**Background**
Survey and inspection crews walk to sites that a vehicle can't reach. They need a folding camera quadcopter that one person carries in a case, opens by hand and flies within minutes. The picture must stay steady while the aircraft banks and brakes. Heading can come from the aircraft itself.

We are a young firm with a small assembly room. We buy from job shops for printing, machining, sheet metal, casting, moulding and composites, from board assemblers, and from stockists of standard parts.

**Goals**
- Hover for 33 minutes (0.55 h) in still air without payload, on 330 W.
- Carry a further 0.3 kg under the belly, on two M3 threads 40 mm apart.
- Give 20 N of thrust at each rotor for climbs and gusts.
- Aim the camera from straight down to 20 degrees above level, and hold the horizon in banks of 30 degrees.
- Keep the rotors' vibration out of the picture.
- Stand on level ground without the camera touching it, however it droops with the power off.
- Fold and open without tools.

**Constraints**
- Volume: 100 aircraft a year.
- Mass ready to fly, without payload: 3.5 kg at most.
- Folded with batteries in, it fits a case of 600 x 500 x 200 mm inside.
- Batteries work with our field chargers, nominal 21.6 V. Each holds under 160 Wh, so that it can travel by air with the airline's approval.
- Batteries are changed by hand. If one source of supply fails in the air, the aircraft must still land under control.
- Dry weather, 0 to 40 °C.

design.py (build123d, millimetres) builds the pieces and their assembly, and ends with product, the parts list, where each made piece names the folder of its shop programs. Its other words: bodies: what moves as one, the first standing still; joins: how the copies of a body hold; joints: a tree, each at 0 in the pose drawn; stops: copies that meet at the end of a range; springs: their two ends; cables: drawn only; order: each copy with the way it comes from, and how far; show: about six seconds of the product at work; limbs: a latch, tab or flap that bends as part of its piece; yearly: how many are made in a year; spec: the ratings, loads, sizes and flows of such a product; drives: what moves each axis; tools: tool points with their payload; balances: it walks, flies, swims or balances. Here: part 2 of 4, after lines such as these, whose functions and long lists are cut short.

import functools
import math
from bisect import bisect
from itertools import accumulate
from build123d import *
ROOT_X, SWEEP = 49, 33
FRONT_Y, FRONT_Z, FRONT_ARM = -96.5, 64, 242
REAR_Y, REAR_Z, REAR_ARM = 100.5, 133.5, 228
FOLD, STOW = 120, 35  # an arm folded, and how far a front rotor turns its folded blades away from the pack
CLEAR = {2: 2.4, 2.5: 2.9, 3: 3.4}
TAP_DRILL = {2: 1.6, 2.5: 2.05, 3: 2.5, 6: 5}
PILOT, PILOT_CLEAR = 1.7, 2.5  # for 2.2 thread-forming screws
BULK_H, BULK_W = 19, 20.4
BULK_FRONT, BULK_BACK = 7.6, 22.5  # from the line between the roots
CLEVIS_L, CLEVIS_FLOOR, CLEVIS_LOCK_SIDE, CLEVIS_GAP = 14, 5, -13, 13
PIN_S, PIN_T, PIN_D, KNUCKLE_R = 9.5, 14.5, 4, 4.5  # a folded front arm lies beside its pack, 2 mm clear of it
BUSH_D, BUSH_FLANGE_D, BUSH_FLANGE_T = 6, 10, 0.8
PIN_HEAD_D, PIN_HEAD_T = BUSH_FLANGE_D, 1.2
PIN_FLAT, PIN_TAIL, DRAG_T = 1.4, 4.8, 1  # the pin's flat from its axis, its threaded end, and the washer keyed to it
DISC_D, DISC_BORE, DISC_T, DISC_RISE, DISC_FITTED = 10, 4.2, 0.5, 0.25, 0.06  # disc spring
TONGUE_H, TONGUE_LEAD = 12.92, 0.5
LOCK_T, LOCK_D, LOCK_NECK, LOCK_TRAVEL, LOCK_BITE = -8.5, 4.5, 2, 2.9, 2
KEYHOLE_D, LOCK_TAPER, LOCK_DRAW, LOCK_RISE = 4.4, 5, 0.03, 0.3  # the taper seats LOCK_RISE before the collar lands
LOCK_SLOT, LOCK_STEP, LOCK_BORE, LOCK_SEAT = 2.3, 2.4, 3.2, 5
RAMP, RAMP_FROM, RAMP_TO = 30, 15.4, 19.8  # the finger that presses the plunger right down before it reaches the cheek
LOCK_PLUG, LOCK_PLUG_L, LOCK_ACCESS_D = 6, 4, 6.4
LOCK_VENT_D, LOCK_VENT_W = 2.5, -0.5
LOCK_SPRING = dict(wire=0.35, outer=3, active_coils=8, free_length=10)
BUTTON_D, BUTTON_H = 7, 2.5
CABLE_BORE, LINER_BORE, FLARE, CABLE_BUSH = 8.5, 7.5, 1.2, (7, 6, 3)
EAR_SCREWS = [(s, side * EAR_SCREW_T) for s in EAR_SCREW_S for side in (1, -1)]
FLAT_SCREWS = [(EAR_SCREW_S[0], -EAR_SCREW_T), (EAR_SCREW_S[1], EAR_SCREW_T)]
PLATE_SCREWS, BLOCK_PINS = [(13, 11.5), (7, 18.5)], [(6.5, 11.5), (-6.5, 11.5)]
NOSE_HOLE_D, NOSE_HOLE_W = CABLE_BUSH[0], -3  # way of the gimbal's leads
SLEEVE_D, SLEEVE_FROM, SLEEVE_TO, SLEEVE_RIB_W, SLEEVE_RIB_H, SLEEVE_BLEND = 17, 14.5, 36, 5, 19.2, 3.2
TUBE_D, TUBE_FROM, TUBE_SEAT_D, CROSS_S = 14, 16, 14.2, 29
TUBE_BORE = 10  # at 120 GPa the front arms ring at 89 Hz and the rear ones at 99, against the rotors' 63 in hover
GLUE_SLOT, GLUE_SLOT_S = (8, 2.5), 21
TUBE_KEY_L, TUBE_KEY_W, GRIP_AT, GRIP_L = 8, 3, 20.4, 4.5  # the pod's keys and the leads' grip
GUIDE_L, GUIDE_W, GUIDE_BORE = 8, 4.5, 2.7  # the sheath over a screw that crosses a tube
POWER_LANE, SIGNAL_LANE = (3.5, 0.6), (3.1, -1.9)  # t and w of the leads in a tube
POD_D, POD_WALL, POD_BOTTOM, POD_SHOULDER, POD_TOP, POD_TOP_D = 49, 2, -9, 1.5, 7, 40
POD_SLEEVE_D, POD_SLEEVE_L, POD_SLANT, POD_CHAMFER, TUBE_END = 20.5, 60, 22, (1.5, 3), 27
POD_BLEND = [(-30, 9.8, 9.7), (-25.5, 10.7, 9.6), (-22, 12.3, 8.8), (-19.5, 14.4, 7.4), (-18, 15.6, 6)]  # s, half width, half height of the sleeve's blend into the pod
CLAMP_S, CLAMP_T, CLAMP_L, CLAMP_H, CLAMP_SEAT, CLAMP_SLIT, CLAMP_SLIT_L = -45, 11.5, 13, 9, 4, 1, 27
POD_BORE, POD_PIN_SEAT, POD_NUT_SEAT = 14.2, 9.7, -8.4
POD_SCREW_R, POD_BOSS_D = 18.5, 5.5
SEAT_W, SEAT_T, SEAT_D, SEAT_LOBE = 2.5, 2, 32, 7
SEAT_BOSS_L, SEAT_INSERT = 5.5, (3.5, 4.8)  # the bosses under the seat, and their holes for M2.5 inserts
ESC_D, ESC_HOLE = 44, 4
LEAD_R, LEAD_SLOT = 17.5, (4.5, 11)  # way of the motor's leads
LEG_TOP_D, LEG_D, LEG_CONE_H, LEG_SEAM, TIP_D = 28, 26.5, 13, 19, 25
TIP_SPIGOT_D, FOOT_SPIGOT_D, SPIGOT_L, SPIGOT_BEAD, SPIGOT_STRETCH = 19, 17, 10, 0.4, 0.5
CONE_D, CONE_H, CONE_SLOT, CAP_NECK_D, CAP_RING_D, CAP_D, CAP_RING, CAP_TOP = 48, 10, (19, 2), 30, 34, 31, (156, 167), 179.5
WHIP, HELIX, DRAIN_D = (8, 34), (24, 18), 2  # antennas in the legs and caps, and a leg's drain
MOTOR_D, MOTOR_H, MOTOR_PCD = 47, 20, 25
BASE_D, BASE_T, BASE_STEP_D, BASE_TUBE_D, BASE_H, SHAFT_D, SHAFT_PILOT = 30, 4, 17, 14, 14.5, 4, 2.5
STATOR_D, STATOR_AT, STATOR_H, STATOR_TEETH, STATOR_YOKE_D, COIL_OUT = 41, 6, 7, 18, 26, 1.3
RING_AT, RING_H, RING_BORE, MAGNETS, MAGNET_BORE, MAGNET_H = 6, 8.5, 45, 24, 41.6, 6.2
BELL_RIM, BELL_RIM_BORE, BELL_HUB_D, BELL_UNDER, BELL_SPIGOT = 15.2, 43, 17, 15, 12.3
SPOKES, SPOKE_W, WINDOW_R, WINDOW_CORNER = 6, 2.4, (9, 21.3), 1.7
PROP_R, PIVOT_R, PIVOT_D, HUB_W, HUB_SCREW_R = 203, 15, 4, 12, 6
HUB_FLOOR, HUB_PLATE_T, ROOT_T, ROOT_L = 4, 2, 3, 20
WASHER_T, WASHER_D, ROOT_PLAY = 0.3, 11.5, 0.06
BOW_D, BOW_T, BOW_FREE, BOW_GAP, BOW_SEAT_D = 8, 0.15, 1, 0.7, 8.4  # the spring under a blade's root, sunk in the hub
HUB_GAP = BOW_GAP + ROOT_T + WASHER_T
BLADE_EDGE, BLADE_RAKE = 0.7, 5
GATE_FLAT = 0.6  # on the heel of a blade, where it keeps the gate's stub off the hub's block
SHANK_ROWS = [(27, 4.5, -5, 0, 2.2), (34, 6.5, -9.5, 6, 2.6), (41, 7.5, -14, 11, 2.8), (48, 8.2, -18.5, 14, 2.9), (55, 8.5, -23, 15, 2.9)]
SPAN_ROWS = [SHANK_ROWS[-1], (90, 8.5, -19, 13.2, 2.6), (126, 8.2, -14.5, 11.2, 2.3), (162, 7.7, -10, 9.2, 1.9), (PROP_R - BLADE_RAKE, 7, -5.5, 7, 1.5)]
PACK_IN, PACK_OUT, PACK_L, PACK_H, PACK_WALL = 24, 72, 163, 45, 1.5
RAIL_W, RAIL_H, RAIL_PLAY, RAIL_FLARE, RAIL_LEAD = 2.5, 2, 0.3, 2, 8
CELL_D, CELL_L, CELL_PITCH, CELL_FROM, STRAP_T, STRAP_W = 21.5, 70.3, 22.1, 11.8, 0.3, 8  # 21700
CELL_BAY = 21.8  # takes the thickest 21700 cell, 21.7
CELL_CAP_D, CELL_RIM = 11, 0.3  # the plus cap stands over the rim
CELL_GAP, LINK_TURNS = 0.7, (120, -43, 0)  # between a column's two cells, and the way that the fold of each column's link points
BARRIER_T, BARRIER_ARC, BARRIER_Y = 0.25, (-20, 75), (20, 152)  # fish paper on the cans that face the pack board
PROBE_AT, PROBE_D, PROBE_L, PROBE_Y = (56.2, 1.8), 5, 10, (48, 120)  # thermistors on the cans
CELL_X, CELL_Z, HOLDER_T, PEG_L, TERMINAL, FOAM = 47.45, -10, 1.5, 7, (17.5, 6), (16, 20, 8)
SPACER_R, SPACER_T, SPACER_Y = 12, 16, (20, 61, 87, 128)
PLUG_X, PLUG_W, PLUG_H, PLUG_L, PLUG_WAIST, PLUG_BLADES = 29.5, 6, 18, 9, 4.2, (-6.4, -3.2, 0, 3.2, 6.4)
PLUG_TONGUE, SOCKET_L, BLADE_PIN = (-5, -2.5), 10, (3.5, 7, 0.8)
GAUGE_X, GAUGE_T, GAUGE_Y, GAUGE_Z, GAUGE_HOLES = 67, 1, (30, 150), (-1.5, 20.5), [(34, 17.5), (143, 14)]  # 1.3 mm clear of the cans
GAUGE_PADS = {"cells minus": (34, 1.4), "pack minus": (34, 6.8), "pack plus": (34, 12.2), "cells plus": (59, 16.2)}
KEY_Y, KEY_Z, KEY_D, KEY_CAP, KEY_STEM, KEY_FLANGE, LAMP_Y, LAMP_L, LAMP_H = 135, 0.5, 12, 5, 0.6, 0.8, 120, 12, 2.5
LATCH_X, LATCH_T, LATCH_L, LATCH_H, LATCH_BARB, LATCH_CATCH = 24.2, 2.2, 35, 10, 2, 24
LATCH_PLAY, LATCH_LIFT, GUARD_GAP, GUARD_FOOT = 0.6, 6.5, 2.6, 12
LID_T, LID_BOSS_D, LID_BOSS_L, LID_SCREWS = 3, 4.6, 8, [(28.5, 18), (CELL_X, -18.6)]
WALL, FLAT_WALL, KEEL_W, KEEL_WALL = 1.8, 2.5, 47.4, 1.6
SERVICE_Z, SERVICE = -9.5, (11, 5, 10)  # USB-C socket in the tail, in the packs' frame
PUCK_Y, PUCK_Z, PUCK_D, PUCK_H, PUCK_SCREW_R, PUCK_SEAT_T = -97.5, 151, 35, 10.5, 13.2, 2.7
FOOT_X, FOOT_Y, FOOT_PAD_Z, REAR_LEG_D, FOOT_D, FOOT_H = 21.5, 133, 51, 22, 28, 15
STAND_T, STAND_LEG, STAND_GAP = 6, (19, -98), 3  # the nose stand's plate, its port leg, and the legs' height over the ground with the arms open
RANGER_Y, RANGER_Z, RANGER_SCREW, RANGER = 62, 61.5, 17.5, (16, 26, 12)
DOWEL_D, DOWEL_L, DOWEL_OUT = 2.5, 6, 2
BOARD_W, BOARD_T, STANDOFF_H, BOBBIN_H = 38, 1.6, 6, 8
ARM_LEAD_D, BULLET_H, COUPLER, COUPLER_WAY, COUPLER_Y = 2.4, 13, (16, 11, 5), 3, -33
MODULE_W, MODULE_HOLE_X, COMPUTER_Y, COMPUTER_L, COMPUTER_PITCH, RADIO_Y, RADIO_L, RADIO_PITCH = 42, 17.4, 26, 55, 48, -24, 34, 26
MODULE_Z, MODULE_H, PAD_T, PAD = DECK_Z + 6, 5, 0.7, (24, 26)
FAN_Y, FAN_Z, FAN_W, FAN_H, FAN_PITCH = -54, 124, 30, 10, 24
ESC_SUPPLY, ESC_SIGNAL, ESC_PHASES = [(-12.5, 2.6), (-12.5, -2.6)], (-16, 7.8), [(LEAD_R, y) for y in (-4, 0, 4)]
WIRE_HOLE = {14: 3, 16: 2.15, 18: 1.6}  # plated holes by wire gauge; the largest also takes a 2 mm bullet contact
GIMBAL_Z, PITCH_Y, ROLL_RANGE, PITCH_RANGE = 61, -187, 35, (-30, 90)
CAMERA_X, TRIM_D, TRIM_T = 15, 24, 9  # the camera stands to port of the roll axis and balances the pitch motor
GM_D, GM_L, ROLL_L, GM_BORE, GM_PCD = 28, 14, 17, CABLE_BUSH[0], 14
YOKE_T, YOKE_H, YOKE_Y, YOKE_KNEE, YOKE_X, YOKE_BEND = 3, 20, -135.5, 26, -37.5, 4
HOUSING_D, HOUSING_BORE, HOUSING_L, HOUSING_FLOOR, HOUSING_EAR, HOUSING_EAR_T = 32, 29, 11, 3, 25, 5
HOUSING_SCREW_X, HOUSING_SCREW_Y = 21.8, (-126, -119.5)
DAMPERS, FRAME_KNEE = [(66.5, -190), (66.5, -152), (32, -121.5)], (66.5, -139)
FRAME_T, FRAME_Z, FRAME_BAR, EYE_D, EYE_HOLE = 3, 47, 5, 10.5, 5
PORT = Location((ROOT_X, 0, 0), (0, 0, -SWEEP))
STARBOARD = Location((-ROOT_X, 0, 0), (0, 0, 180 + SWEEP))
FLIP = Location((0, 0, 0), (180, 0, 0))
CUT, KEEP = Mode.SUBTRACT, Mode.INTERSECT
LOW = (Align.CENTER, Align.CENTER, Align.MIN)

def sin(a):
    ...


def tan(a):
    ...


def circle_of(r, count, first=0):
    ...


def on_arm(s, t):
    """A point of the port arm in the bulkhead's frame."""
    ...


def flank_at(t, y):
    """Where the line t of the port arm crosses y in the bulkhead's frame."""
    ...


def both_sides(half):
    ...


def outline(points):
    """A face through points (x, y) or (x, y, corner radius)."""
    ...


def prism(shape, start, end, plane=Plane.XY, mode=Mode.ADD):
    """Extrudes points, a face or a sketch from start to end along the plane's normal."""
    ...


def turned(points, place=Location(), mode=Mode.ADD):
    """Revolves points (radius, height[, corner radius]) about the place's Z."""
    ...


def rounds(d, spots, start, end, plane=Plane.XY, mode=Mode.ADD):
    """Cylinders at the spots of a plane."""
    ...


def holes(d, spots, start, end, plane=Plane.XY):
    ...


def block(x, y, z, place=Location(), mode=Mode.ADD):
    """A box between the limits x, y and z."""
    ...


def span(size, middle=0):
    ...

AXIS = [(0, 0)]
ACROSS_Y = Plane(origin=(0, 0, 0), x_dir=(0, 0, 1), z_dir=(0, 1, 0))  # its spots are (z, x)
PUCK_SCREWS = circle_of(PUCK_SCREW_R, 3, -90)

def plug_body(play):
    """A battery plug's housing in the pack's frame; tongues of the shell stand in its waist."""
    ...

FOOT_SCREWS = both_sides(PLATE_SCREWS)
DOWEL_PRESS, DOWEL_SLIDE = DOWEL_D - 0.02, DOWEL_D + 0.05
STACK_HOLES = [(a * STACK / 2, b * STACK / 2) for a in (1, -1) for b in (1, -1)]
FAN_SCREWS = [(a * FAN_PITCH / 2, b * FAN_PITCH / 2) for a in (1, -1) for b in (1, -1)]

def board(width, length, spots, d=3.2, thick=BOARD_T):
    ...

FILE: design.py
def make_flight_board():
    return board(BOARD_W, BOARD_W, STACK_HOLES)


def make_gimbal_board():
    return board(BOARD_W, BOARD_W, STACK_HOLES)


GAUGE_SIZE = (GAUGE_Y[1] - GAUGE_Y[0], GAUGE_Z[1] - GAUGE_Z[0])
GAUGE_MIDDLE = (sum(GAUGE_Y) / 2, sum(GAUGE_Z) / 2)
GAUGE_SPOTS, GAUGE_WIRES = ([(y - GAUGE_MIDDLE[0], z - GAUGE_MIDDLE[1]) for y, z in points] for points in (GAUGE_HOLES, GAUGE_PADS.values()))


def make_gauge_board():
    with BuildPart() as part:
        add(board(*GAUGE_SIZE, GAUGE_SPOTS, PILOT_CLEAR, GAUGE_T))
        holes(WIRE_HOLE[14], GAUGE_WIRES, 0, GAUGE_T)
    return part.part


def make_speed_controller():
    with BuildPart() as part:
        Cylinder(ESC_D / 2, BOARD_T, align=LOW)
        holes(PILOT_CLEAR, POD_SCREWS, 0, BOARD_T)
        holes(ESC_HOLE, AXIS, 0, BOARD_T)  # way of the antenna's cable
        holes(WIRE_HOLE[16], ESC_SUPPLY, 0, BOARD_T)
        holes(WIRE_HOLE[18], ESC_PHASES, 0, BOARD_T)
    return part.part


def module(length, pitch, end):
    """A bought board with a shield can, corner spacers and a row of sockets that opens on one end."""
    spots = [(a * MODULE_HOLE_X, b * pitch / 2) for a in (1, -1) for b in (1, -1)]
    with BuildPart() as part:
        block(span(MODULE_W), span(length), (0, BOARD_T))
        block(span(PAD[0] + 3), span(length - 4), (0, MODULE_H - PAD_T))
        rounds(5.5, spots, 0, MODULE_H)
        block(span(20), (end * (length / 2 - 5), end * length / 2), (-3, 0))
        holes(3.2, spots, 0, MODULE_H)
    return part.part


def slab(x, y, z):
    with BuildPart() as part:
        Box(x, y, z, align=LOW)
    return part.part


def fan():
    with BuildPart() as part:
        with BuildSketch():
            RectangleRounded(FAN_W, FAN_W, 3)
            Circle(FAN_W / 2 - 1, mode=CUT)
        extrude(amount=FAN_H)
        Cylinder(7, FAN_H - 0.5, align=LOW)
        for angle in (45, 135):
            block(span(FAN_W), span(1.5), (0, 1), Location((0, 0, 0), angle))
        for k in range(7):
            block((6, 13), span(5), span(0.7), Location((0, 0, FAN_H / 2), k * 360 / 7) * Location((0, 0, 0), (35, 0, 0)))
        holes(PILOT_CLEAR, FAN_SCREWS, 0, FAN_H)
    return part.part


def bobbin():
    with BuildPart() as part:
        turned([(0, 0), (3.5, 0), (3.5, 1), (3, BOBBIN_H / 2), (3.5, BOBBIN_H - 1), (3.5, BOBBIN_H), (0, BOBBIN_H)])
        holes(3, AXIS, 0, 3.5)
        holes(3, AXIS, BOBBIN_H - 3.5, BOBBIN_H)
    return part.part


def range_sensor():
    with BuildPart() as part:
        block(span(RANGER[0]), span(RANGER[1]), (4 - RANGER[2], 4))
        with BuildSketch():
            SlotCenterToCenter(2 * RANGER_SCREW, 6, rotation=90)
        extrude(amount=2)
        holes(PILOT_CLEAR, [(0, side * RANGER_SCREW) for side in (1, -1)], 0, 2)
        holes(9, [(0, side * 6) for side in (1, -1)], 4 - RANGER[2], 5 - RANGER[2])
    return part.part


def service_socket():
    """From the panel's face, which is z = 0."""
    with BuildPart() as part:
        block(span(SERVICE[0]), span(SERVICE[1]), (-SERVICE[2], 0))
        block(span(SERVICE[0] + 3), span(SERVICE[1] + 3), (0, 1))
        with BuildSketch(Plane.XY.offset(1)):
            SlotOverall(8.34, 2.56)  # USB Type-C
        extrude(amount=-6.2, mode=CUT)
    return part.part


def lead_coupler():
    """Two sockets back to back, which open along X; the contacts that run from one to the other are drawn as the leads"""
    with BuildPart() as part:
        Box(*COUPLER, align=LOW)
        for side in (1, -1):
            block((side * (COUPLER[0] / 2 - 3), side * COUPLER[0]), span(COUPLER[1] - 2), (1.5, COUPLER[2] - 0.7), mode=CUT)
        holes(2, [(0, COUPLER_WAY)], *span(COUPLER[0]), Plane.YZ)
    return part.part


def satellite_receiver():
    with BuildPart() as part:
        Cylinder(PUCK_D / 2 - 1.7, BOARD_T, align=LOW)
        block(span(15), span(15), (0, BOARD_T + 4))
        holes(PILOT_CLEAR, PUCK_SCREWS, 0, BOARD_T)
    return part.part


def whip_antenna():
    with BuildPart() as part:
        turned([(0, 0), (WHIP[0] / 2, 0, 1), (WHIP[0] / 2, WHIP[1] - 5), (2, WHIP[1] - 3), (2, WHIP[1]), (0, WHIP[1])])
    return part.part


def helix_antenna():
    with BuildPart() as part:
        turned([(0, -2), (3.2, -2), (3.2, 0), (HELIX[0] / 2, 0), (HELIX[0] / 2, HELIX[1], 2), (0, HELIX[1])])
    return part.part


# ---- Battery packs

PACK_MIDDLE = (PACK_IN + PACK_OUT) / 2
CELLS = [(CELL_X - CELL_PITCH / 2, CELL_Z), (CELL_X + CELL_PITCH / 2, CELL_Z), (CELL_X, -CELL_Z)]
CELL_TO = CELL_FROM + 2 * CELL_L + CELL_GAP
HOLDER_FRONT, HOLDER_BACK, LID_FACE = CELL_FROM - STRAP_T, CELL_TO + STRAP_T, PACK_L - LID_T
FOAM_FITTED = LID_FACE - HOLDER_BACK - HOLDER_T + 0.5  # the pad is squeezed by 36%, and drawn only 0.5 into the holder
PEGS, CELL_MIDDLE = [(CELL_X + side * 12.4, 3.8) for side in (1, -1)], (CELL_X, CELL_PITCH ** 2 / 16 / CELL_Z)  # the middle is equally far from the three columns
POSTS = [(x, z) for x in (38, 62) for z in (16, -16)]
ALONG_PACK = Plane.XZ  # its spots are (x, z), and its heights run forward


def pack_section(inset):
    return [(x, z, max(1.2 - inset, 0)) for x, z in ((PACK_IN + inset, -PACK_H / 2 + inset), (PACK_OUT - inset, -PACK_H / 2 + inset), (PACK_OUT - inset, PACK_H / 2 - inset),
                                                     (PACK_IN + inset, PACK_H / 2 - inset))]


def lid_bosses(play):
    """The outline of the two screw bosses, each with its web to the wall."""
    with BuildSketch() as sketch:
        for x, z in LID_SCREWS:
            with Locations((x, z)):
                Circle(LID_BOSS_D / 2 + play)
            with Locations((x, z + math.copysign(1.8, z))):
                Rectangle(LID_BOSS_D + 2 * play, 3.6)
    return sketch.sketch


def make_pack_case():
    with BuildPart() as part:
        prism(pack_section(0), -PACK_L, 0, ALONG_PACK)
        top = PACK_H / 2 + RAIL_H
        prism([(0, top - RAIL_H), (3, top), (PACK_L, top), (PACK_L, -top), (3, -top), (0, RAIL_H - top)], PACK_IN, PACK_IN + RAIL_W, Plane.YZ)
        for side in (1, -1):  # the ribs' noses taper sideways too
            prism([(PACK_IN + 1, 0), (PACK_IN + RAIL_W, 0), (PACK_IN + RAIL_W, RAIL_LEAD)], *sorted((side * PACK_H / 2, side * top)), mode=CUT)
        prism(pack_section(PACK_WALL), -PACK_L, -PACK_WALL, ALONG_PACK, CUT)
        prism(lid_bosses(0), -LID_FACE, LID_BOSS_L - LID_FACE, ALONG_PACK)
        holes(PILOT, LID_SCREWS, -LID_FACE, LID_BOSS_L - LID_FACE, ALONG_PACK)
        block(span(PLUG_W + 0.5, PLUG_X), (0, PACK_WALL), span(PLUG_H + 0.5), mode=CUT)
        holes(KEY_D, [(KEY_Y, KEY_Z)], PACK_OUT - PACK_WALL, PACK_OUT, Plane.YZ)
        block((PACK_OUT - PACK_WALL, PACK_OUT), span(LAMP_L + 0.3, LAMP_Y), span(LAMP_H + 0.3, KEY_Z), mode=CUT)
    return part.part


def make_pack_lid():
    """Its latch lies along the keel; a finger lifts the tab to free the barb, and a guard stops it there. A foam pad presses the cells forward, and the posts back it up."""
    root, catch, tip, outer = PACK_L + 2, PACK_L + LATCH_CATCH, PACK_L + LATCH_L, LATCH_X + LATCH_T
    guard = outer + GUARD_GAP
    with BuildPart() as part:
        prism(pack_section(PACK_WALL + 0.3), -PACK_L, -LID_FACE, ALONG_PACK)
        rounds(5, POSTS, -LID_FACE, -HOLDER_BACK - HOLDER_T - 1.2, ALONG_PACK)
        prism([(LATCH_X, PACK_L + 0.3), (LATCH_X + 2, PACK_L + 0.3), (LATCH_X + 2, PACK_L), (guard + GUARD_FOOT, PACK_L), (guard + 3, catch, 1), (guard, catch, 1), (guard, root, 1.2),
               (outer, root, 1.2), (outer, catch + 3), (guard - 0.3, tip), (guard - 1.9, tip), (LATCH_X, catch + 3), (LATCH_X, catch), (LATCH_X - LATCH_BARB, catch),
               (LATCH_X - LATCH_BARB, catch - 1), (LATCH_X, catch - 5)], -LATCH_H / 2, LATCH_H / 2)
        holes(PILOT_CLEAR, LID_SCREWS, -PACK_L, -LID_FACE, ALONG_PACK)
    return part.part


def cell_holder(face, way, screw):
    """A plate with its face at face, pegs that reach between the cells, and an arm that carries one end of the pack board."""
    with BuildPart() as part:
        prism(pack_section(PACK_WALL + 0.25), *sorted((-face, way * HOLDER_T - face)), ALONG_PACK)
        rounds(5.8, PEGS, -face, -face - way * PEG_L, ALONG_PACK)
        rounds(4.2, [CELL_MIDDLE], -face, -face - way * PEG_L, ALONG_PACK)
        prism(lid_bosses(0.4), -face - 2, -face + 2, ALONG_PACK, CUT)
        block((PACK_IN, LID_SCREWS[0][0]), span(4, face), (LID_SCREWS[0][1] - LID_BOSS_D / 2 - 0.4, PACK_H / 2), mode=CUT)
        block((PACK_OUT - PACK_WALL - 1.5, PACK_OUT), span(4, face), span(KEY_D + 4, KEY_Z), mode=CUT)  # passes the key
        block((GAUGE_X - 6, GAUGE_X - 3.5), (face, screw[0] + 3 * way), span(6, screw[1]))
        rounds(5, [screw], GAUGE_X - 4, GAUGE_X, Plane.YZ)
        holes(PILOT, [screw], GAUGE_X - 6, GAUGE_X, Plane.YZ)
    return part.part


def make_front_holder():
    holder, low, high = cell_holder(HOLDER_FRONT, 1, GAUGE_HOLES[0]), GAUGE_PADS["cells minus"][1], GAUGE_PADS["pack plus"][1]
    with BuildPart() as part:
        add(holder)
        rounds(5, POSTS, -HOLDER_FRONT + HOLDER_T, -PACK_WALL, ALONG_PACK)
        block((GAUGE_X - 5.2, PACK_OUT), span(2 * HOLDER_T + 1, HOLDER_FRONT), (low - 2, high + 2), mode=CUT)  # way of the leads to the board
        block((CELLS[0][0] - 1, CELLS[0][0] + 7), span(2 * HOLDER_T + 1, HOLDER_FRONT), (CELL_Z - 1, CELL_Z + 7), mode=CUT)  # over the minus tab
        for side in (1, -1):  # cradle of the socket, which goes into the case with the cells
            block((PLUG_X - PLUG_W / 2, PLUG_X + PLUG_W / 2 + 1.7), (SOCKET_L - 5, SOCKET_L), (side * (PLUG_H / 2 + 0.2), side * (PLUG_H / 2 + 1.7)))
        block((PLUG_X + PLUG_W / 2 + 0.2, PLUG_X + PLUG_W / 2 + 1.7), (SOCKET_L - 2, SOCKET_L), span(PLUG_H + 1))
    return part.part


def make_rear_holder():
    holder, z = cell_holder(HOLDER_BACK, -1, GAUGE_HOLES[1]), GAUGE_HOLES[1][1]
    with BuildPart() as part:
        add(holder)
        block((GAUGE_X - 6, GAUGE_X - 3.5), (KEY_Y - 4, HOLDER_BACK), (z - 7, z - 2))
        block((GAUGE_X - 4.5, GAUGE_X), span(8, KEY_Y), (KEY_Z + 0.5, z - 3))  # stands behind the switch
    return part.part


def make_cell_spacer():
    """Bonded between the three columns, it keeps their cans apart; its arm bears on the case's wall and roof."""
    wall, roof = PACK_IN + PACK_WALL + 0.25, PACK_H / 2 - PACK_WALL - 0.25
    with BuildPart() as part:
        with BuildSketch():
            with Locations(CELL_MIDDLE):
                Circle(SPACER_R)
            add(outline([CELL_MIDDLE, (wall, CELL_MIDDLE[1]), (wall, roof - 6), (wall + 6, roof - 6), (wall + 6, roof), (wall + 14, roof)]))
            with Locations(*CELLS):
                Circle(CELL_BAY / 2, mode=CUT)
            with Locations((CELL_X, CELL_Z + 2.5 - SPACER_R / 2)):  # its wedge between the lower columns ends blunt
                Rectangle(CELL_PITCH, SPACER_R, mode=CUT)
            with Locations((wall + 5.3, 7)):
                SlotOverall(11, 7, rotation=90, mode=CUT)
        extrude(amount=SPACER_T)
    return part.part


def make_pack_key():
    """A rubber key on a thin web; its stem presses the switch."""
    r = KEY_D / 2
    with BuildPart() as part:
        turned([(0, PACK_WALL), (KEY_CAP - 0.2, PACK_WALL), (KEY_CAP, 0.4), (r, 0.4), (r, 0), (r + 1.5, 0), (r + 1.5, -KEY_FLANGE), (r - 0.1, -KEY_FLANGE), (r - 0.2, 0), (1.7, 0), (1.5, -KEY_STEM), (0, -KEY_STEM)])
    return part.part


def make_lamp_window():
    return slab(LAMP_L, LAMP_H, PACK_WALL)


def cell():
    with BuildPart() as part:
        Cylinder(CELL_D / 2, CELL_L - CELL_RIM, align=LOW)
        fillet(part.edges().filter_by(GeomType.CIRCLE), 0.6)
        Cylinder(CELL_CAP_D / 2, CELL_L, align=LOW)
    return part.part


def cell_link():
    """Welded across two cells that stand side by side, then folded with one of them; its fold takes the column's tap."""
    with BuildPart() as part:
        with BuildSketch(Plane.XZ), Locations((0, CELL_GAP / 2)):
            SlotCenterToCenter(CELL_PITCH, CELL_GAP)
            SlotCenterToCenter(CELL_PITCH, CELL_GAP - 2 * STRAP_T, mode=CUT)
        extrude(amount=STRAP_W / 2, both=True)
        block((-CELL_PITCH, -STRAP_W / 2), span(STRAP_W), (0, CELL_GAP), mode=CUT)
    return part.part


def cell_barrier():
    """About the outer column's axis."""
    with BuildPart() as part:
        with BuildSketch(Plane.XZ):
            with Locations((CELL_D / 2, 0)):
                Rectangle(BARRIER_T, BARRIER_Y[1] - BARRIER_Y[0], align=Align.MIN)
        revolve(axis=Axis.Z, revolution_arc=BARRIER_ARC[1] - BARRIER_ARC[0])
    return part.part


def thermistor():
    """The bead in its bed of heat-conducting epoxy, which fills the valley between two cans."""
    with BuildPart() as part:
        with BuildSketch():
            with Locations(PROBE_AT):
                Circle(PROBE_D / 2)
            with Locations(*CELLS[1:]):
                Circle(CELL_D / 2, mode=CUT)
        extrude(amount=PROBE_L / 2, both=True)
    return part.part


def battery_plug():
    with BuildPart() as part:
        add(plug_body(0))
        for z in PLUG_BLADES:
            block(span(BLADE_PIN[0], PLUG_X), (0, BLADE_PIN[1]), span(BLADE_PIN[2], z))
    return part.part


def battery_socket():
    with BuildPart() as part:
        block(span(PLUG_W, PLUG_X), (0, SOCKET_L), span(PLUG_H))
        chamfer(part.edges().group_by(Axis.Y)[0], 0.6)
        block(span(PLUG_W + 1.4, PLUG_X), (PACK_WALL, PACK_WALL + 1.5), span(PLUG_H + 3))
        for z in PLUG_BLADES:
            block(span(BLADE_PIN[0] + 0.2, PLUG_X), (0, BLADE_PIN[1] + 0.5), span(BLADE_PIN[2], z), mode=CUT)
    return part.part


# ---- Hinges

def bulkhead_outline():
    t = BULK_W / 2
    return both_sides([(*flank_at(-t, BULK_FRONT), 8), (*on_arm(0, -t), 2.2), on_arm(0, CLEVIS_LOCK_SIDE), on_arm(CLEVIS_L, CLEVIS_LOCK_SIDE),
                       (*on_arm(CLEVIS_L, PIN_T + KNUCKLE_R), KNUCKLE_R), on_arm(0, PIN_T + KNUCKLE_R), (*on_arm(0, t), 2.2), (*flank_at(t, BULK_BACK), 6)])


LOCK_R, KEYHOLE_S = PIN_T - LOCK_T, PIN_S - LOCK_DRAW


def lock_radius(w):
    """Of the plunger's taper and its keyhole, at the height w."""
    return KEYHOLE_D / 2 - (w - CLEVIS_GAP / 2) * tan(LOCK_TAPER)


def flare(place):
    """The mouth of a cable bore, which leads the bundle back in as the arm opens; the place's Z points out."""
    turned([(0, 0), (CABLE_BORE / 2 + FLARE, 0), (CABLE_BORE / 2, -FLARE), (0, -FLARE)], place, CUT)


def ramp_finger(hand):
    return [(CLEVIS_L - 2, hand * CLEVIS_LOCK_SIDE), (RAMP_TO, hand * CLEVIS_LOCK_SIDE, 1.5), (RAMP_TO, hand * (LOCK_T + 1.6)), (CLEVIS_L - 2, hand * LOCK_T)]


def lock_slot(hand):
    """The arc that the plunger's neck runs along."""
    with BuildSketch() as sketch:
        with Locations((PIN_S, hand * PIN_T)):
            Circle(LOCK_R + LOCK_SLOT / 2)
            Circle(LOCK_R - LOCK_SLOT / 2, mode=CUT)
        with Locations((PIN_S + 6, hand * LOCK_T)):
            Rectangle(12, 12, mode=KEEP)
    return sketch.sketch

def make_bulkhead():
    """Carries two arms in its clevises; the rear one lies upside down. A keyhole lies a little toward the floor, so that the plunger's taper draws the tongue onto its stop."""
    h, gap = BULK_H / 2, CLEVIS_GAP / 2
    with BuildPart() as part:
        prism(bulkhead_outline(), -h, h)
        for arm, hand in ((PORT, 1), (STARBOARD, -1)):
            plane, lock = Plane(arm), (PIN_S, hand * LOCK_T)
            block((CLEVIS_FLOOR, 20), span(40), span(CLEVIS_GAP), arm, CUT)
            holes(BUSH_D, [(PIN_S, hand * PIN_T)], -h, h, plane)
            prism(ramp_finger(hand), gap, h, plane)
            prism([(RAMP_FROM, gap), (RAMP_TO, gap), (RAMP_TO, gap + (RAMP_TO - RAMP_FROM) * tan(RAMP))], -20, 20, Plane(arm * Plane.XZ.location), CUT)
            turned([(0, gap), (lock_radius(gap), gap), (lock_radius(h), h), (0, h)], arm * Location((KEYHOLE_S, hand * LOCK_T)), CUT)
            prism(lock_slot(hand), gap, h, plane, CUT)
            holes(LOCK_ACCESS_D, [lock], -h, 0, plane)
            holes(CABLE_BORE, AXIS, -ROOT_X - 1, CLEVIS_FLOOR, Plane(arm * Plane.YZ.location))
            flare(arm * Plane.YZ.offset(CLEVIS_FLOOR).location)
            holes(2.5, [(s, hand * t) for s, t in EAR_SCREWS], h, h - 6.5, plane)  # M2.5
            holes(TAP_DRILL[2.5], [(s, hand * t) for s, t in EAR_SCREWS], h, h - 8, plane)
            holes(2.5, [(s, hand * t) for s, t in FLAT_SCREWS], -h, -h + 6.5, plane)
            holes(TAP_DRILL[2.5], [(s, hand * t) for s, t in FLAT_SCREWS], -h, -h + 8, plane)
        holes(TAP_DRILL[3], FOOT_SCREWS, -h, h)
        holes(3, FOOT_SCREWS, h, h - 8)  # M3
        holes(3, FOOT_SCREWS, -h, -h + 8)
        holes(DOWEL_SLIDE, BLOCK_PINS, h, h - DOWEL_OUT - 1.5)
        holes(NOSE_HOLE_D, [(NOSE_HOLE_W, 0)], 0, BULK_BACK, ACROSS_Y)
    return part.part


def tongue_outline(hand):
    """Its back is the stop when open, the flank behind the knuckle when folded."""
    corner = PIN_T + KNUCKLE_R * tan(FOLD / 2)
    flank = corner - (SLEEVE_FROM - CLEVIS_FLOOR) / tan(180 - FOLD)
    points = [(CLEVIS_FLOOR, CLEVIS_LOCK_SIDE, 1), (SLEEVE_FROM, CLEVIS_LOCK_SIDE), (SLEEVE_FROM, flank), (CLEVIS_FLOOR, corner, KNUCKLE_R)]
    return [(p[0], hand * p[1], *p[2:]) for p in points]


def sleeve_section():
    """Round, with a rib above and below that blends into it."""
    r, top = SLEEVE_D / 2, SLEEVE_RIB_H / 2
    x = SLEEVE_RIB_W / 2 + SLEEVE_BLEND
    y = math.sqrt((r + SLEEVE_BLEND) ** 2 - x ** 2)
    with BuildSketch() as sketch:
        Rectangle(2 * x * r / (r + SLEEVE_BLEND), 2 * top)
        with GridLocations(2 * x, 2 * y, 2, 2):
            Circle(SLEEVE_BLEND, mode=CUT)
        Circle(r)
    return sketch.sketch


def root_sleeve(hand):
    h, lock = TONGUE_H / 2, [(PIN_S, hand * LOCK_T)]
    with BuildPart() as part:
        prism(tongue_outline(hand), -h, h)
        for side in (1, -1):
            prism([(CLEVIS_FLOOR, side * h), (CLEVIS_FLOOR + TONGUE_LEAD, side * h), (CLEVIS_FLOOR, side * (h - TONGUE_LEAD))], -20, 20, Plane.XZ, CUT)
        prism(sleeve_section(), SLEEVE_FROM, SLEEVE_TO, Plane.YZ)
        holes(TUBE_SEAT_D, AXIS, TUBE_FROM, SLEEVE_TO, Plane.YZ)
        turned([(0, 0), (TUBE_SEAT_D / 2 + 0.4, 0), (TUBE_SEAT_D / 2, -0.4), (0, -0.4)], Plane.YZ.offset(SLEEVE_TO).location, CUT)
        holes(CABLE_BORE, AXIS, 0, TUBE_FROM, Plane.YZ)
        flare(Plane.YZ.offset(CLEVIS_FLOOR).location * FLIP)
        with BuildSketch():  # the tube's glue is fed in here
            with Locations((GLUE_SLOT_S, 0)):
                SlotOverall(*GLUE_SLOT)
        extrude(amount=SLEEVE_RIB_H, mode=CUT)
        holes(PIN_D, [(PIN_S, hand * PIN_T)], -h, h)
        holes(LOCK_D, lock, -h, h)
        holes(TAP_DRILL[LOCK_PLUG], lock, -h, LOCK_STEP)
        holes(LOCK_PLUG, lock, -h, -h + LOCK_PLUG_L + 1.5)  # M6
        holes(LOCK_VENT_D, [(LOCK_VENT_W, PIN_S)], hand * LOCK_T, hand * CLEVIS_LOCK_SIDE, ACROSS_Y)  # oils and drains the lock
        holes(CLEAR[2.5], [(CROSS_S, 0)], 0, SLEEVE_RIB_H)
        holes(2.5, [(CROSS_S, 0)], -SLEEVE_RIB_H, 0)  # M2.5
    return part.part


def make_root_sleeve_left():
    return root_sleeve(1)


def make_root_sleeve_right():
    return root_sleeve(-1)


PIN_GRIP = BULK_H + 2 * BUSH_FLANGE_T


def make_hinge_pin():
    """Pressed into the tongue; it runs in the bushes on its two ends. Its head and a keyed washer grip their flanges with 750 N, which holds a folded arm with 1.1 N m."""
    run, tight, end = PIN_D / 2 - 0.005, PIN_D / 2 + 0.01, -PIN_GRIP - PIN_TAIL
    with BuildPart() as part:
        turned([(0, PIN_HEAD_T), (PIN_HEAD_D / 2 - 0.4, PIN_HEAD_T), (PIN_HEAD_D / 2, PIN_HEAD_T - 0.4), (PIN_HEAD_D / 2, 0), (tight, 0), (tight, -13), (run, -13.5),
                (run, end + 0.5), (run - 0.5, end), (0, end)])
        block((PIN_FLAT, PIN_D), span(PIN_D), (end, 0.3 - PIN_GRIP), mode=CUT)
    return part.part


def make_friction_washer():
    with BuildPart() as part:
        with BuildSketch():
            Circle(PIN_D / 2 + 0.05)
            with Locations((PIN_FLAT + 0.05 + PIN_D / 2, 0)):
                Rectangle(PIN_D, PIN_D, mode=CUT)
        key = extrude(amount=DRAG_T, mode=Mode.PRIVATE)
        Cylinder(DISC_D / 2, DRAG_T, align=LOW)
        add(key, mode=CUT)
    return part.part


def disc_spring():
    """Drawn free; the nut presses it down to DISC_FITTED."""
    with BuildPart() as part:
        turned([(DISC_D / 2, 0), (DISC_D / 2, DISC_T), (DISC_BORE / 2, DISC_T + DISC_RISE), (DISC_BORE / 2, DISC_RISE)])
    return part.part


def make_hinge_bush():
    r, bore, length = BUSH_D / 2 + 0.012, PIN_D / 2 + 0.025, (BULK_H - CLEVIS_GAP) / 2 - 0.1
    with BuildPart() as part:
        turned([(bore, BUSH_FLANGE_T), (BUSH_FLANGE_D / 2, BUSH_FLANGE_T), (BUSH_FLANGE_D / 2, 0), (r, 0), (r, 0.3 - length), (r - 0.3, -length), (bore, -length)])
    return part.part


LOCK_NOSE = CLEVIS_GAP / 2 + LOCK_BITE
LOCK_FLOOR = -TONGUE_H / 2 + LOCK_PLUG_L
BUTTON_W = BULK_H / 2 + LOCK_TRAVEL + 0.1


def make_lock_plunger():
    """Its tapered nose wedges in the cheek's keyhole; pushed in, its neck passes the slot. The button is pressed to fold the arm; as it opens, the ramp presses the nose's cone down."""
    r, neck, collar = LOCK_D / 2 - 0.015, LOCK_NECK / 2, TAP_DRILL[LOCK_PLUG] / 2 - 0.03
    top, bottom, shoulder, rim = BUTTON_W + BUTTON_H, LOCK_FLOOR + LOCK_TRAVEL, LOCK_STEP - LOCK_RISE, lock_radius(LOCK_NOSE)
    with BuildPart() as part:
        turned([(0, top), (neck - 0.2, top), (neck, top - 0.2), (neck, LOCK_NOSE + (rim - neck) * tan(RAMP)), (rim, LOCK_NOSE), (r, CLEVIS_GAP / 2 - (r - KEYHOLE_D / 2) / tan(LOCK_TAPER)),
                (r, shoulder), (collar, shoulder), (collar, bottom), (0, bottom)])
        holes(LOCK_BORE, AXIS, bottom, LOCK_SEAT)  # guides the spring
    return part.part


def make_lock_button():
    with BuildPart() as part:
        turned([(LOCK_NECK / 2, 0), (BUTTON_D / 2, 0), (BUTTON_D / 2, BUTTON_H - 0.6), (BUTTON_D / 2 - 0.6, BUTTON_H), (LOCK_NECK / 2, BUTTON_H)])  # M2
    return part.part


LOCK_SPRING_L = round(LOCK_SEAT - LOCK_FLOOR, 2)


def ring(outer, inner, length):
    with BuildPart() as part:
        Cylinder(outer / 2, length, align=LOW)
        holes(inner, AXIS, 0, length)
    return part.part


def make_lock_spring():
    return ring(LOCK_SPRING["outer"], LOCK_SPRING["outer"] - 2 * LOCK_SPRING["wire"], LOCK_SPRING_L)


def arm_tube(length):
    with BuildPart() as part:
        rounds(TUBE_D, AXIS, TUBE_FROM, length - TUBE_END, Plane.YZ)
        holes(TUBE_BORE, AXIS, 0, length, Plane.YZ)
        holes(2.6, [(CROSS_S, 0), (length + CLAMP_S, 0)], -TUBE_D, TUBE_D)
        block((length - TUBE_END - TUBE_KEY_L - 0.5, length), span(TUBE_KEY_W + 0.2), span(TUBE_D + 1), mode=CUT)
    return part.part


def bulkhead_liner():
    """Lines the port cable bore; its inner end is cut along the bulkhead's back, 1 mm proud of it."""
    with BuildPart() as part:
        rounds(CABLE_BORE - 0.1, AXIS, -ROOT_X - 5, CLEVIS_FLOOR - FLARE, Plane.YZ)
        holes(LINER_BORE, AXIS, -ROOT_X - 5, CLEVIS_FLOOR, Plane.YZ)
        block(span(200), (BULK_BACK + 1, 100), span(BULK_H), PORT.inverse(), CUT)
    return part.part


def cable_grip():
    """Squeezed into the tube's root, it takes the pull of folding: beyond it the leads lie still."""
    with BuildPart() as part:
        rounds(TUBE_BORE + 0.4, AXIS, 0, GRIP_L, Plane.YZ)
        holes(ARM_LEAD_D, both_sides([POWER_LANE]), 0, GRIP_L, Plane.YZ)
        holes(1.4, both_sides([SIGNAL_LANE]), 0, GRIP_L, Plane.YZ)
    return part.part


def make_lead_guide():
    """Pushed into a tube between the leads and bonded, it sheathes the screw that crosses there."""
    with BuildPart() as part:
        with BuildSketch():
            SlotOverall(GUIDE_L, GUIDE_W)
            Circle(GUIDE_BORE / 2, mode=CUT)
        extrude(amount=TUBE_BORE / 2, both=True)
        rounds(TUBE_BORE - 0.1, AXIS, -GUIDE_L, GUIDE_L, Plane.YZ, KEEP)
    return part.part


# ---- Pods, legs and caps

POD_SCREWS = circle_of(POD_SCREW_R, 4, 45)
MOTOR_SCREWS = circle_of(MOTOR_PCD / 2, 4)
CLAMP_SCREWS = [(CLAMP_S, side * CLAMP_T) for side in (1, -1)]
ESC_W = POD_BOTTOM + 0.2
CONE_SEAT = POD_BOTTOM - 3


def seat_outline(play):
    with BuildSketch() as sketch:
        Circle(SEAT_D / 2 + play)
        for angle in (45, 135):
            SlotCenterToCenter(2 * POD_SCREW_R, SEAT_LOBE + 2 * play, rotation=angle)
    return sketch.sketch


def make_motor_pod():
    """Its two clamp screws are set to 0.25 N m, which puts 14 MPa under their washers. The pin goes in after them and is free in both jaws."""
    r, mouth, inner, top, sleeve = POD_D / 2, -POD_SLEEVE_L, POD_D / 2 - POD_WALL, POD_TOP_D / 2, POD_SLEEVE_D / 2
    with BuildPart() as part:
        turned([(0, POD_BOTTOM), (r - 0.5, POD_BOTTOM), (r, POD_BOTTOM + 2), (r, POD_SHOULDER, 1.5), (top, POD_TOP), (0, POD_TOP)])
        turned([(0, mouth), (sleeve - POD_CHAMFER[0], mouth), (sleeve, mouth + POD_CHAMFER[1]), (sleeve, -top + 2), (0, -top + 2)], Plane.YZ.location)
        add(Solid.make_loft([Wire.make_ellipse(wide, high, Plane.YZ.offset(s)) for s, wide, high in POD_BLEND]))
        turned([(0, POD_TOP), (top, POD_TOP), (r, POD_TOP + 2.2), (r + 4, POD_TOP + 4), (0, POD_TOP + 4)], mode=CUT)  # room for the bell
        holes(CONE_D + 0.6, AXIS, POD_BOTTOM - 3, POD_BOTTOM)
        block((-12, 0), span(30), (0, 20), Location((mouth, 0, 0), (0, POD_SLANT, 0)), CUT)
        with BuildSketch(Plane.XY.offset(-CLAMP_H / 2)):
            with Locations((CLAMP_S, 0)):
                RectangleRounded(CLAMP_L, 2 * CLAMP_T + 7, 2)
        extrude(amount=CLAMP_H)
        for way in (1, -1):  # seats of the washers
            holes(7.4, CLAMP_SCREWS, way * CLAMP_SEAT, way * sleeve)
            for _, t in CLAMP_SCREWS:
                block(span(7.4, CLAMP_S), (t, 2 * t), (way * CLAMP_SEAT, way * sleeve), mode=CUT)
        holes(CLEAR[3], CLAMP_SCREWS, -CLAMP_SEAT, CLAMP_SEAT)
        turned([(0, POD_BOTTOM), (inner, POD_BOTTOM), (inner, 0.5), (top - 1.5, POD_TOP - 2), (0, POD_TOP - 2)], mode=CUT)
        for k in range(4):
            block((POD_SCREW_R, r - 1.2), span(POD_BOSS_D), (ESC_W + BOARD_T, SEAT_W - 0.5), Location((0, 0, 0), 45 + 90 * k))
        rounds(POD_BOSS_D, POD_SCREWS, ESC_W + BOARD_T, SEAT_W)
        rounds(SEAT_LOBE, POD_SCREWS, SEAT_W - SEAT_BOSS_L, SEAT_W)
        prism(seat_outline(0.25), SEAT_W, POD_TOP + 1, mode=CUT)
        block((SEAT_D / 2 - 2, LEAD_R + LEAD_SLOT[0] / 2), span(LEAD_SLOT[1]), (0, POD_TOP + 1), mode=CUT)
        holes(PILOT, POD_SCREWS, POD_BOTTOM, SEAT_W)
        holes(SEAT_INSERT[0], POD_SCREWS, SEAT_W - SEAT_INSERT[1], SEAT_W)
        holes(POD_BORE, AXIS, mouth, -TUBE_END, Plane.YZ)
        turned([(0, 0), (POD_BORE / 2 + 0.8, 0), (POD_BORE / 2, 1), (0, 1)], Plane.YZ.offset(mouth).location, CUT)
        holes(TUBE_D + 0.4, AXIS, -TUBE_END - TUBE_KEY_L - 1, -TUBE_END, Plane.YZ)
        nose, flank = -TUBE_END - TUBE_KEY_L, TUBE_KEY_W / 2
        for side in (1, -1):  # keys that stand in the tube's notches and keep the motor upright
            prism([(nose, 0.5), (nose + 2, flank), (-TUBE_END, flank), (-TUBE_END, -flank), (nose + 2, -flank), (nose, -0.5)], *sorted((side * (TUBE_BORE / 2 - 0.5), side * (TUBE_D / 2 + 1))))
        holes(5, [(CLAMP_S, 0)], POD_PIN_SEAT, POD_SLEEVE_D)  # a screw through the tube keeps the pod on if the clamp creeps
        holes(CLEAR[2.5], [(CLAMP_S, 0)], -POD_SLEEVE_D, POD_PIN_SEAT)
        with BuildSketch(Plane.XY.offset(POD_NUT_SEAT)), Locations((CLAMP_S, 0)):  # trap of its nut
            RegularPolygon(5.3 / 2, 6, major_radius=False)
        extrude(amount=-sleeve, mode=CUT)
        holes(TUBE_BORE, AXIS, -TUBE_END, -top + 3, Plane.YZ)
        block((mouth, mouth + CLAMP_SLIT_L), span(40), span(CLAMP_SLIT), mode=CUT)
    return part.part


def make_motor_seat():
    outer = seat_outline(0)
    with BuildPart() as part:
        with BuildSketch():
            add(outer)
            Circle(SHAFT_D + 0.5, mode=CUT)
            with Locations(*MOTOR_SCREWS):
                Circle(CLEAR[3] / 2, mode=CUT)
            with Locations(*POD_SCREWS):
                Circle(CLEAR[2.5] / 2, mode=CUT)
        extrude(amount=SEAT_T)
    return part.part


def pod_cone(profile, room):
    """The cover that closes a pod, with its four screws and two cooling slots."""
    with BuildPart() as inside:
        turned(room)
        rounds(POD_BOSS_D + 1.7, POD_SCREWS, POD_BOTTOM - 20, POD_BOTTOM, mode=CUT)
    with BuildPart() as part:
        turned(profile)
        add(inside.part, mode=CUT)
        rounds(POD_BOSS_D - 0.5, POD_SCREWS, POD_BOTTOM, ESC_W)
        holes(PILOT_CLEAR, POD_SCREWS, CONE_SEAT, ESC_W)
        holes(4.8, POD_SCREWS, CONE_SEAT - 14, CONE_SEAT)
        for side in (1, -1):
            block((side * 17, side * 30), span(CONE_SLOT[0]), span(CONE_SLOT[1], POD_BOTTOM - 2.6), mode=CUT)
    return part.part


def spigot_edge(d, top):
    """The flank of a spigot with its bead, downward from top; a rubber foot snaps over it."""
    r, end = d / 2, top - SPIGOT_L
    return [(r, top), (r, end + 1.5), (r + SPIGOT_BEAD, end + 1.5), (r - 0.5, end)]


def make_stub_leg():
    r, knee, seam = CONE_D / 2, POD_BOTTOM - LEG_CONE_H, LEG_SEAM - FRONT_Z
    end = seam - SPIGOT_L
    profile = [(0, POD_BOTTOM), (r, POD_BOTTOM), (r - 2, POD_BOTTOM - 5, 8), (LEG_TOP_D / 2, knee), (LEG_D / 2, seam), *spigot_edge(TIP_SPIGOT_D, seam), (0, end)]
    room = [(0, POD_BOTTOM), (r - 2, POD_BOTTOM), (r - 3.8, POD_BOTTOM - 4.2), (LEG_TOP_D / 2 - WALL, knee + 0.9), (LEG_D / 2 - WALL, seam + WALL),
            (WHIP[0] / 2 + 0.25, seam + WALL), (WHIP[0] / 2 + 0.25, end + WALL), (0, end + WALL)]
    cover = pod_cone(profile, room)
    with BuildPart() as part:
        add(cover)
        holes(DRAIN_D, [(0, seam + WALL + DRAIN_D / 2 - 0.2)], -LEG_D, -WHIP[0], Plane.YZ)
    return part.part


def make_leg_tip():
    with BuildPart() as part:
        turned([(0, 0), (TIP_D / 2 - 0.4, 0, 4), (TIP_D / 2 + 0.3, LEG_SEAM), *spigot_edge(TIP_SPIGOT_D - SPIGOT_STRETCH, LEG_SEAM), (0, LEG_SEAM - SPIGOT_L)])
    return part.part


CAP_SEAT = REAR_Z - CAP_RING[0]


def make_antenna_base():
    r, knee, neck = CONE_D / 2, POD_BOTTOM - CONE_H, CAP_NECK_D / 2
    profile = [(0, POD_BOTTOM), (r, POD_BOTTOM), (r - 2, POD_BOTTOM - 4, 8), (neck, knee), (neck, CAP_SEAT), (neck - 1.5, CAP_SEAT), (neck - 1.5, CAP_SEAT - 3), (0, CAP_SEAT - 3)]
    room = [(0, POD_BOTTOM), (r - 2, POD_BOTTOM), (r - 3.5, POD_BOTTOM - 3), (neck - 3, knee + 0.2), (neck - 3, CAP_SEAT - 1), (3.3, CAP_SEAT - 1), (3.3, CAP_SEAT - 3), (0, CAP_SEAT - 3)]
    return pod_cone(profile, room)


def make_antenna_cap():
    r, wide, ring_h, h = CAP_D / 2, CAP_RING_D / 2, CAP_RING[1] - CAP_RING[0], CAP_TOP - CAP_RING[0]
    inner = CAP_NECK_D / 2 - 1.25
    with BuildPart() as part:
        turned([(inner, 0), (wide, 0, 1.5), (wide, ring_h - 1.5), (r, ring_h), (r, h, 1.5), (0, h), (0, h - 1.5), (inner, h - 1.5)])
    return part.part


def make_rear_leg():
    r, bore, top = REAR_LEG_D / 2, FOOT_SPIGOT_D / 2 - WALL, FOOT_PAD_Z
    with BuildPart() as part:
        turned([*spigot_edge(FOOT_SPIGOT_D, FOOT_H), (bore, FOOT_H - SPIGOT_L), (bore, FOOT_H + WALL), (r - WALL, FOOT_H + WALL), (r - WALL, top - 3), (CLEAR[3] / 2, top - 3),
                (CLEAR[3] / 2, top + 1.5), (4.6, top + 1.5), (5, top + 1.1), (5, top), (r, top), (r, FOOT_H)])
    return part.part


def make_rear_foot():
    with BuildPart() as part:
        turned([(0, 0), (FOOT_D / 2, 0, 8), (FOOT_D / 2, FOOT_H, 3), *spigot_edge(FOOT_SPIGOT_D - SPIGOT_STRETCH, FOOT_H), (0, FOOT_H - SPIGOT_L)])
    return part.part


def make_nose_stand():
    """Its two legs hold the nose up while the arms are folded; it hangs on the damper brackets' screws."""
    (x, y), low = STAND_LEG, FRAME_Z - STAND_T
    with BuildPart() as part:
        prism(both_sides([(11, -73, 4), (25, -93, 5), (25, -104, 6), (13, -104, 5), (9, -91, 3)]), low, FRAME_Z)
        for side in (1, -1):
            turned([(0, STAND_GAP), (6, STAND_GAP, 2), (5, low + 2), (0, low + 2)], Location((side * x, y, 0)))
        holes(CLEAR[3], both_sides(BRACKET_BOLTS), low, FRAME_Z)
    return part.part


# ---- Motors: each is one bought outrunner, drawn in the parts that show; its bearings are not drawn

def make_motor_base():
    bore, tube, step = SHAFT_D / 2 + 0.02, BASE_TUBE_D / 2, BASE_STEP_D / 2
    with BuildPart() as part:
        turned([(bore, 0), (BASE_D / 2, 0), (BASE_D / 2, BASE_T), (step, BASE_T), (step, STATOR_AT), (tube, STATOR_AT), (tube, BASE_H), (bore, BASE_H)])
        holes(3, MOTOR_SCREWS, 0, BASE_T)  # M3 on a 25 mm circle
    return part.part


def make_stator_core():
    tip = STATOR_D / 2
    with BuildPart() as part:
        with BuildSketch(Plane.XY.offset(STATOR_AT)):
            Circle(tip)
            Circle(tip - 1, mode=CUT)
            with PolarLocations(tip, STATOR_TEETH, 180 / STATOR_TEETH):
                Rectangle(4, 1.2, mode=CUT)
            Circle(STATOR_YOKE_D / 2)
            with PolarLocations((STATOR_YOKE_D / 2 + tip - 1) / 2, STATOR_TEETH):
                Rectangle(tip - STATOR_YOKE_D / 2, 2)
            with PolarLocations((STATOR_YOKE_D + BASE_TUBE_D) / 4, 6, 30):
                Circle(1.7, mode=CUT)
            Circle(BASE_TUBE_D / 2, mode=CUT)
        extrude(amount=STATOR_H)
    return part.part


def make_stator_winding():
    """Eighteen coils and the ring of wires that links them."""
    inner, outer = STATOR_YOKE_D / 2 + 0.1, STATOR_D / 2 - 1.3
    with BuildPart() as coil:
        with BuildSketch(Plane.YZ.offset(inner)):
            with Locations((0, STATOR_AT + STATOR_H / 2)):
                RectangleRounded(4.2, STATOR_H + 2 * COIL_OUT, 1.4)
                Rectangle(2, STATOR_H, mode=CUT)
        extrude(amount=outer - inner)
    with BuildPart() as part:
        with PolarLocations(0, STATOR_TEETH):
            add(coil.part)
        turned([(inner + 0.5, STATOR_AT - 1.2), (inner + 2, STATOR_AT - 1.2), (inner + 2, STATOR_AT - 0.3), (inner + 0.5, STATOR_AT - 0.3)])
    return part.part


def make_magnet_ring():
    with BuildPart() as part:
        turned([(MAGNET_BORE / 2, RING_AT), (MAGNET_BORE / 2, RING_AT + MAGNET_H), (RING_BORE / 2, RING_AT + MAGNET_H), (RING_BORE / 2, RING_AT + RING_H), (MOTOR_D / 2, RING_AT + RING_H),
                (MOTOR_D / 2, RING_AT)])
        with Locations((0, 0, RING_AT)), PolarLocations(RING_BORE / 2 - 1.2, MAGNETS):
            Box(2, 1, RING_H, align=LOW, mode=CUT)
    return part.part


BELL_TOP = [(BELL_HUB_D / 2, MOTOR_H), (BELL_HUB_D / 2, MOTOR_H - 1.5), (BELL_RIM_BORE / 2, BELL_RIM + 0.8), (MOTOR_D / 2, BELL_RIM)]
BELL_EDGE = [(RING_BORE / 2, BELL_SPIGOT), (RING_BORE / 2, RING_AT + RING_H), (MOTOR_D / 2, RING_AT + RING_H)]
BELL_ROOM = [(BELL_RIM_BORE / 2, BELL_SPIGOT), (BELL_RIM_BORE / 2, BELL_RIM - 0.8), (STATOR_D / 2 - 1, BELL_UNDER)]
HUB_SCREWS = [(0, side * HUB_SCREW_R) for side in (1, -1)]


def bell_window():
    """One of the windows between the spokes, about +X."""
    half = 180 / SPOKES
    apex = SPOKE_W / 2 / sin(half)
    with BuildSketch() as sketch:
        Circle(WINDOW_R[1])
        Circle(WINDOW_R[0], mode=CUT)
        Polygon((apex, 0), (apex + 40, -40 * tan(half)), (apex + 40, 40 * tan(half)), align=None, mode=KEEP)
        fillet(sketch.vertices(), WINDOW_CORNER)
    return sketch.sketch


def make_motor_bell():
    with BuildPart() as part:
        turned([(0, MOTOR_H), *BELL_TOP, *BELL_EDGE[::-1], *BELL_ROOM, (0, BELL_UNDER)])
        holes(SHAFT_D, AXIS, BELL_UNDER, MOTOR_H)
        window = bell_window()
        for k in range(SPOKES):
            prism(window.rotate(Axis.Z, (k + 0.5) * 360 / SPOKES), BELL_SPIGOT, MOTOR_H, mode=CUT)
        holes(3, HUB_SCREWS, BASE_H, MOTOR_H)  # M3, 12 mm apart
    return part.part


def make_motor_shaft():
    """Its end is the pilot of the propeller's hub."""
    r, top = SHAFT_D / 2, MOTOR_H + SHAFT_PILOT
    with BuildPart() as part:
        turned([(0, top), (r - 0.4, top), (r - 0.02, top - 0.4), (r - 0.02, MOTOR_H), (r, MOTOR_H), (r, 0), (0, 0)])
    return part.part


# ---- Propellers

PIVOTS = [(0, side * PIVOT_R) for side in (1, -1)]
HUB_BLOCK = PIVOT_R - HUB_W / 2
ROOT_R = HUB_W / 2 - 0.1


HUB_SEAT = HUB_FLOOR + BOW_GAP - ROOT_PLAY


def make_hub():
    """A blade's root lies between its seat and the plate with ROOT_PLAY, which leaves its pitch 0.3 degrees of play."""
    with BuildPart() as part:
        with BuildSketch():
            SlotCenterToCenter(2 * PIVOT_R, HUB_W, rotation=90)
        extrude(amount=HUB_SEAT)
        holes(BOW_SEAT_D, PIVOTS, HUB_FLOOR, HUB_SEAT)
        block(span(HUB_W), span(2 * HUB_BLOCK), (0, HUB_FLOOR + HUB_GAP))
        holes(SHAFT_D, AXIS, 0, HUB_FLOOR + HUB_GAP)  # pilot
        holes(CLEAR[3] - 0.2, HUB_SCREWS, 0, HUB_FLOOR + HUB_GAP)
        holes(3, PIVOTS, 0, HUB_FLOOR)  # M3
    return part.part


def make_hub_plate():
    with BuildPart() as part:
        with BuildSketch():
            SlotCenterToCenter(2 * PIVOT_R, HUB_W, rotation=90)
            with Locations(*HUB_SCREWS):
                Circle(CLEAR[3] / 2, mode=CUT)
            with Locations(*PIVOTS):
                Circle(PIVOT_D / 2 + 0.1, mode=CUT)
            Circle(SHAFT_D / 2 + 0.1, mode=CUT)  # passes the balancer's mandrel
        extrude(amount=HUB_PLATE_T)
    return part.part


def camber_line(row, spin):
    """Points along a section from the leading edge, each with half the thickness there; the tip is raked."""
    r, lead, trail, pitch, thick = row
    rake = BLADE_RAKE * (row == SPAN_ROWS[-1])
    return [(Vector(r - PIVOT_R + rake * u, spin * (y := lead + (trail - lead) * u), (y - 3) * tan(pitch) + 0.012 * pitch * (lead - trail) * u * (1 - u)),
             Vector(0, 0, BLADE_EDGE / 2 + (thick - BLADE_EDGE) * 1.3 * math.sqrt(u) * (1 - u))) for u in (0, 0.04, 0.15, 0.35, 0.6, 0.82, 1)]


def aerofoil(row, spin):
    back, face = ([p + half * side for p, half in camber_line(row, spin)] for side in (1, -1))
    return Wire([Edge.make_spline(back), Edge.make_line(back[-1], face[-1]), Edge.make_spline(face[::-1]), Edge.make_line(face[0], back[0])])


def blade(spin):
    """About its pivot, along +X; spin 1 turns anticlockwise from above."""
    with BuildPart() as part:
        for rows in (SHANK_ROWS, SPAN_ROWS):
            add(Solid.make_loft([aerofoil(row, spin) for row in rows]))
        Cylinder(ROOT_R, ROOT_T)
        block((0, ROOT_L), span(2 * ROOT_R), span(ROOT_T))
        block((-ROOT_R, GATE_FLAT - ROOT_R), span(2 * ROOT_R), span(ROOT_T), mode=CUT)
        holes(PIVOT_D + 0.2, AXIS, -ROOT_T, ROOT_T)
    return part.part


def make_blade_ccw():
    return blade(1)


def make_blade_cw():
    return blade(-1)


# ---- Gimbal: frames in the product's frame, the camera about its middle, the rest about the point where the two axes cross

GIMBAL = Location((0, PITCH_Y, GIMBAL_Z))
CAMERA = GIMBAL * Location((CAMERA_X, 0, 0))
ROLL_FACE = YOKE_Y - PITCH_Y  # the roll motor's output face
GM_SCREWS = circle_of(GM_PCD / 2, 4, 45)


def damper_frame(path, pad, bolts, bolt_d):
    """A flat bar through the dampers' eyes, ending in a pad with its screw holes."""
    with BuildSketch() as sketch:
        for a, b in zip(path, path[1:]):
            with Locations(Location(((a[0] + b[0]) / 2, (a[1] + b[1]) / 2), math.degrees(math.atan2(b[1] - a[1], b[0] - a[0])))):
                SlotCenterToCenter(math.dist(a, b), FRAME_BAR)
        Polygon(*pad, align=None)
        with Locations(*DAMPERS):
            Circle(EYE_D / 2)
            Circle(EYE_HOLE / 2, mode=CUT)
        with Locations(*bolts):
            Circle(bolt_d / 2, mode=CUT)
    with BuildPart() as part:
        extrude(sketch.sketch, FRAME_T)
    return part.part


BRACKET_BOLTS = [(x, FRONT_Y + y) for x, y in PLATE_SCREWS]
FLOAT_BOLTS = [(HOUSING_SCREW_X, y) for y in HOUSING_SCREW_Y]
FRAME_PATH = [*DAMPERS[:2], FRAME_KNEE, DAMPERS[2]]


def make_damper_bracket():
    pad = [(2, -73), (2, -88), (19, -103), (29, -122), (35, -119), (20, -88), (20, -73)]
    return damper_frame(FRAME_PATH, pad, BRACKET_BOLTS, CLEAR[3])


def make_floating_arm():
    pad = [(HOUSING_D / 2 + 2.2, -115.5), (HOUSING_D / 2 + 2.2, -130), (24, -130), (33, -125.5), (31, -117)]
    return damper_frame(FRAME_PATH, pad, FLOAT_BOLTS, CLEAR[2])
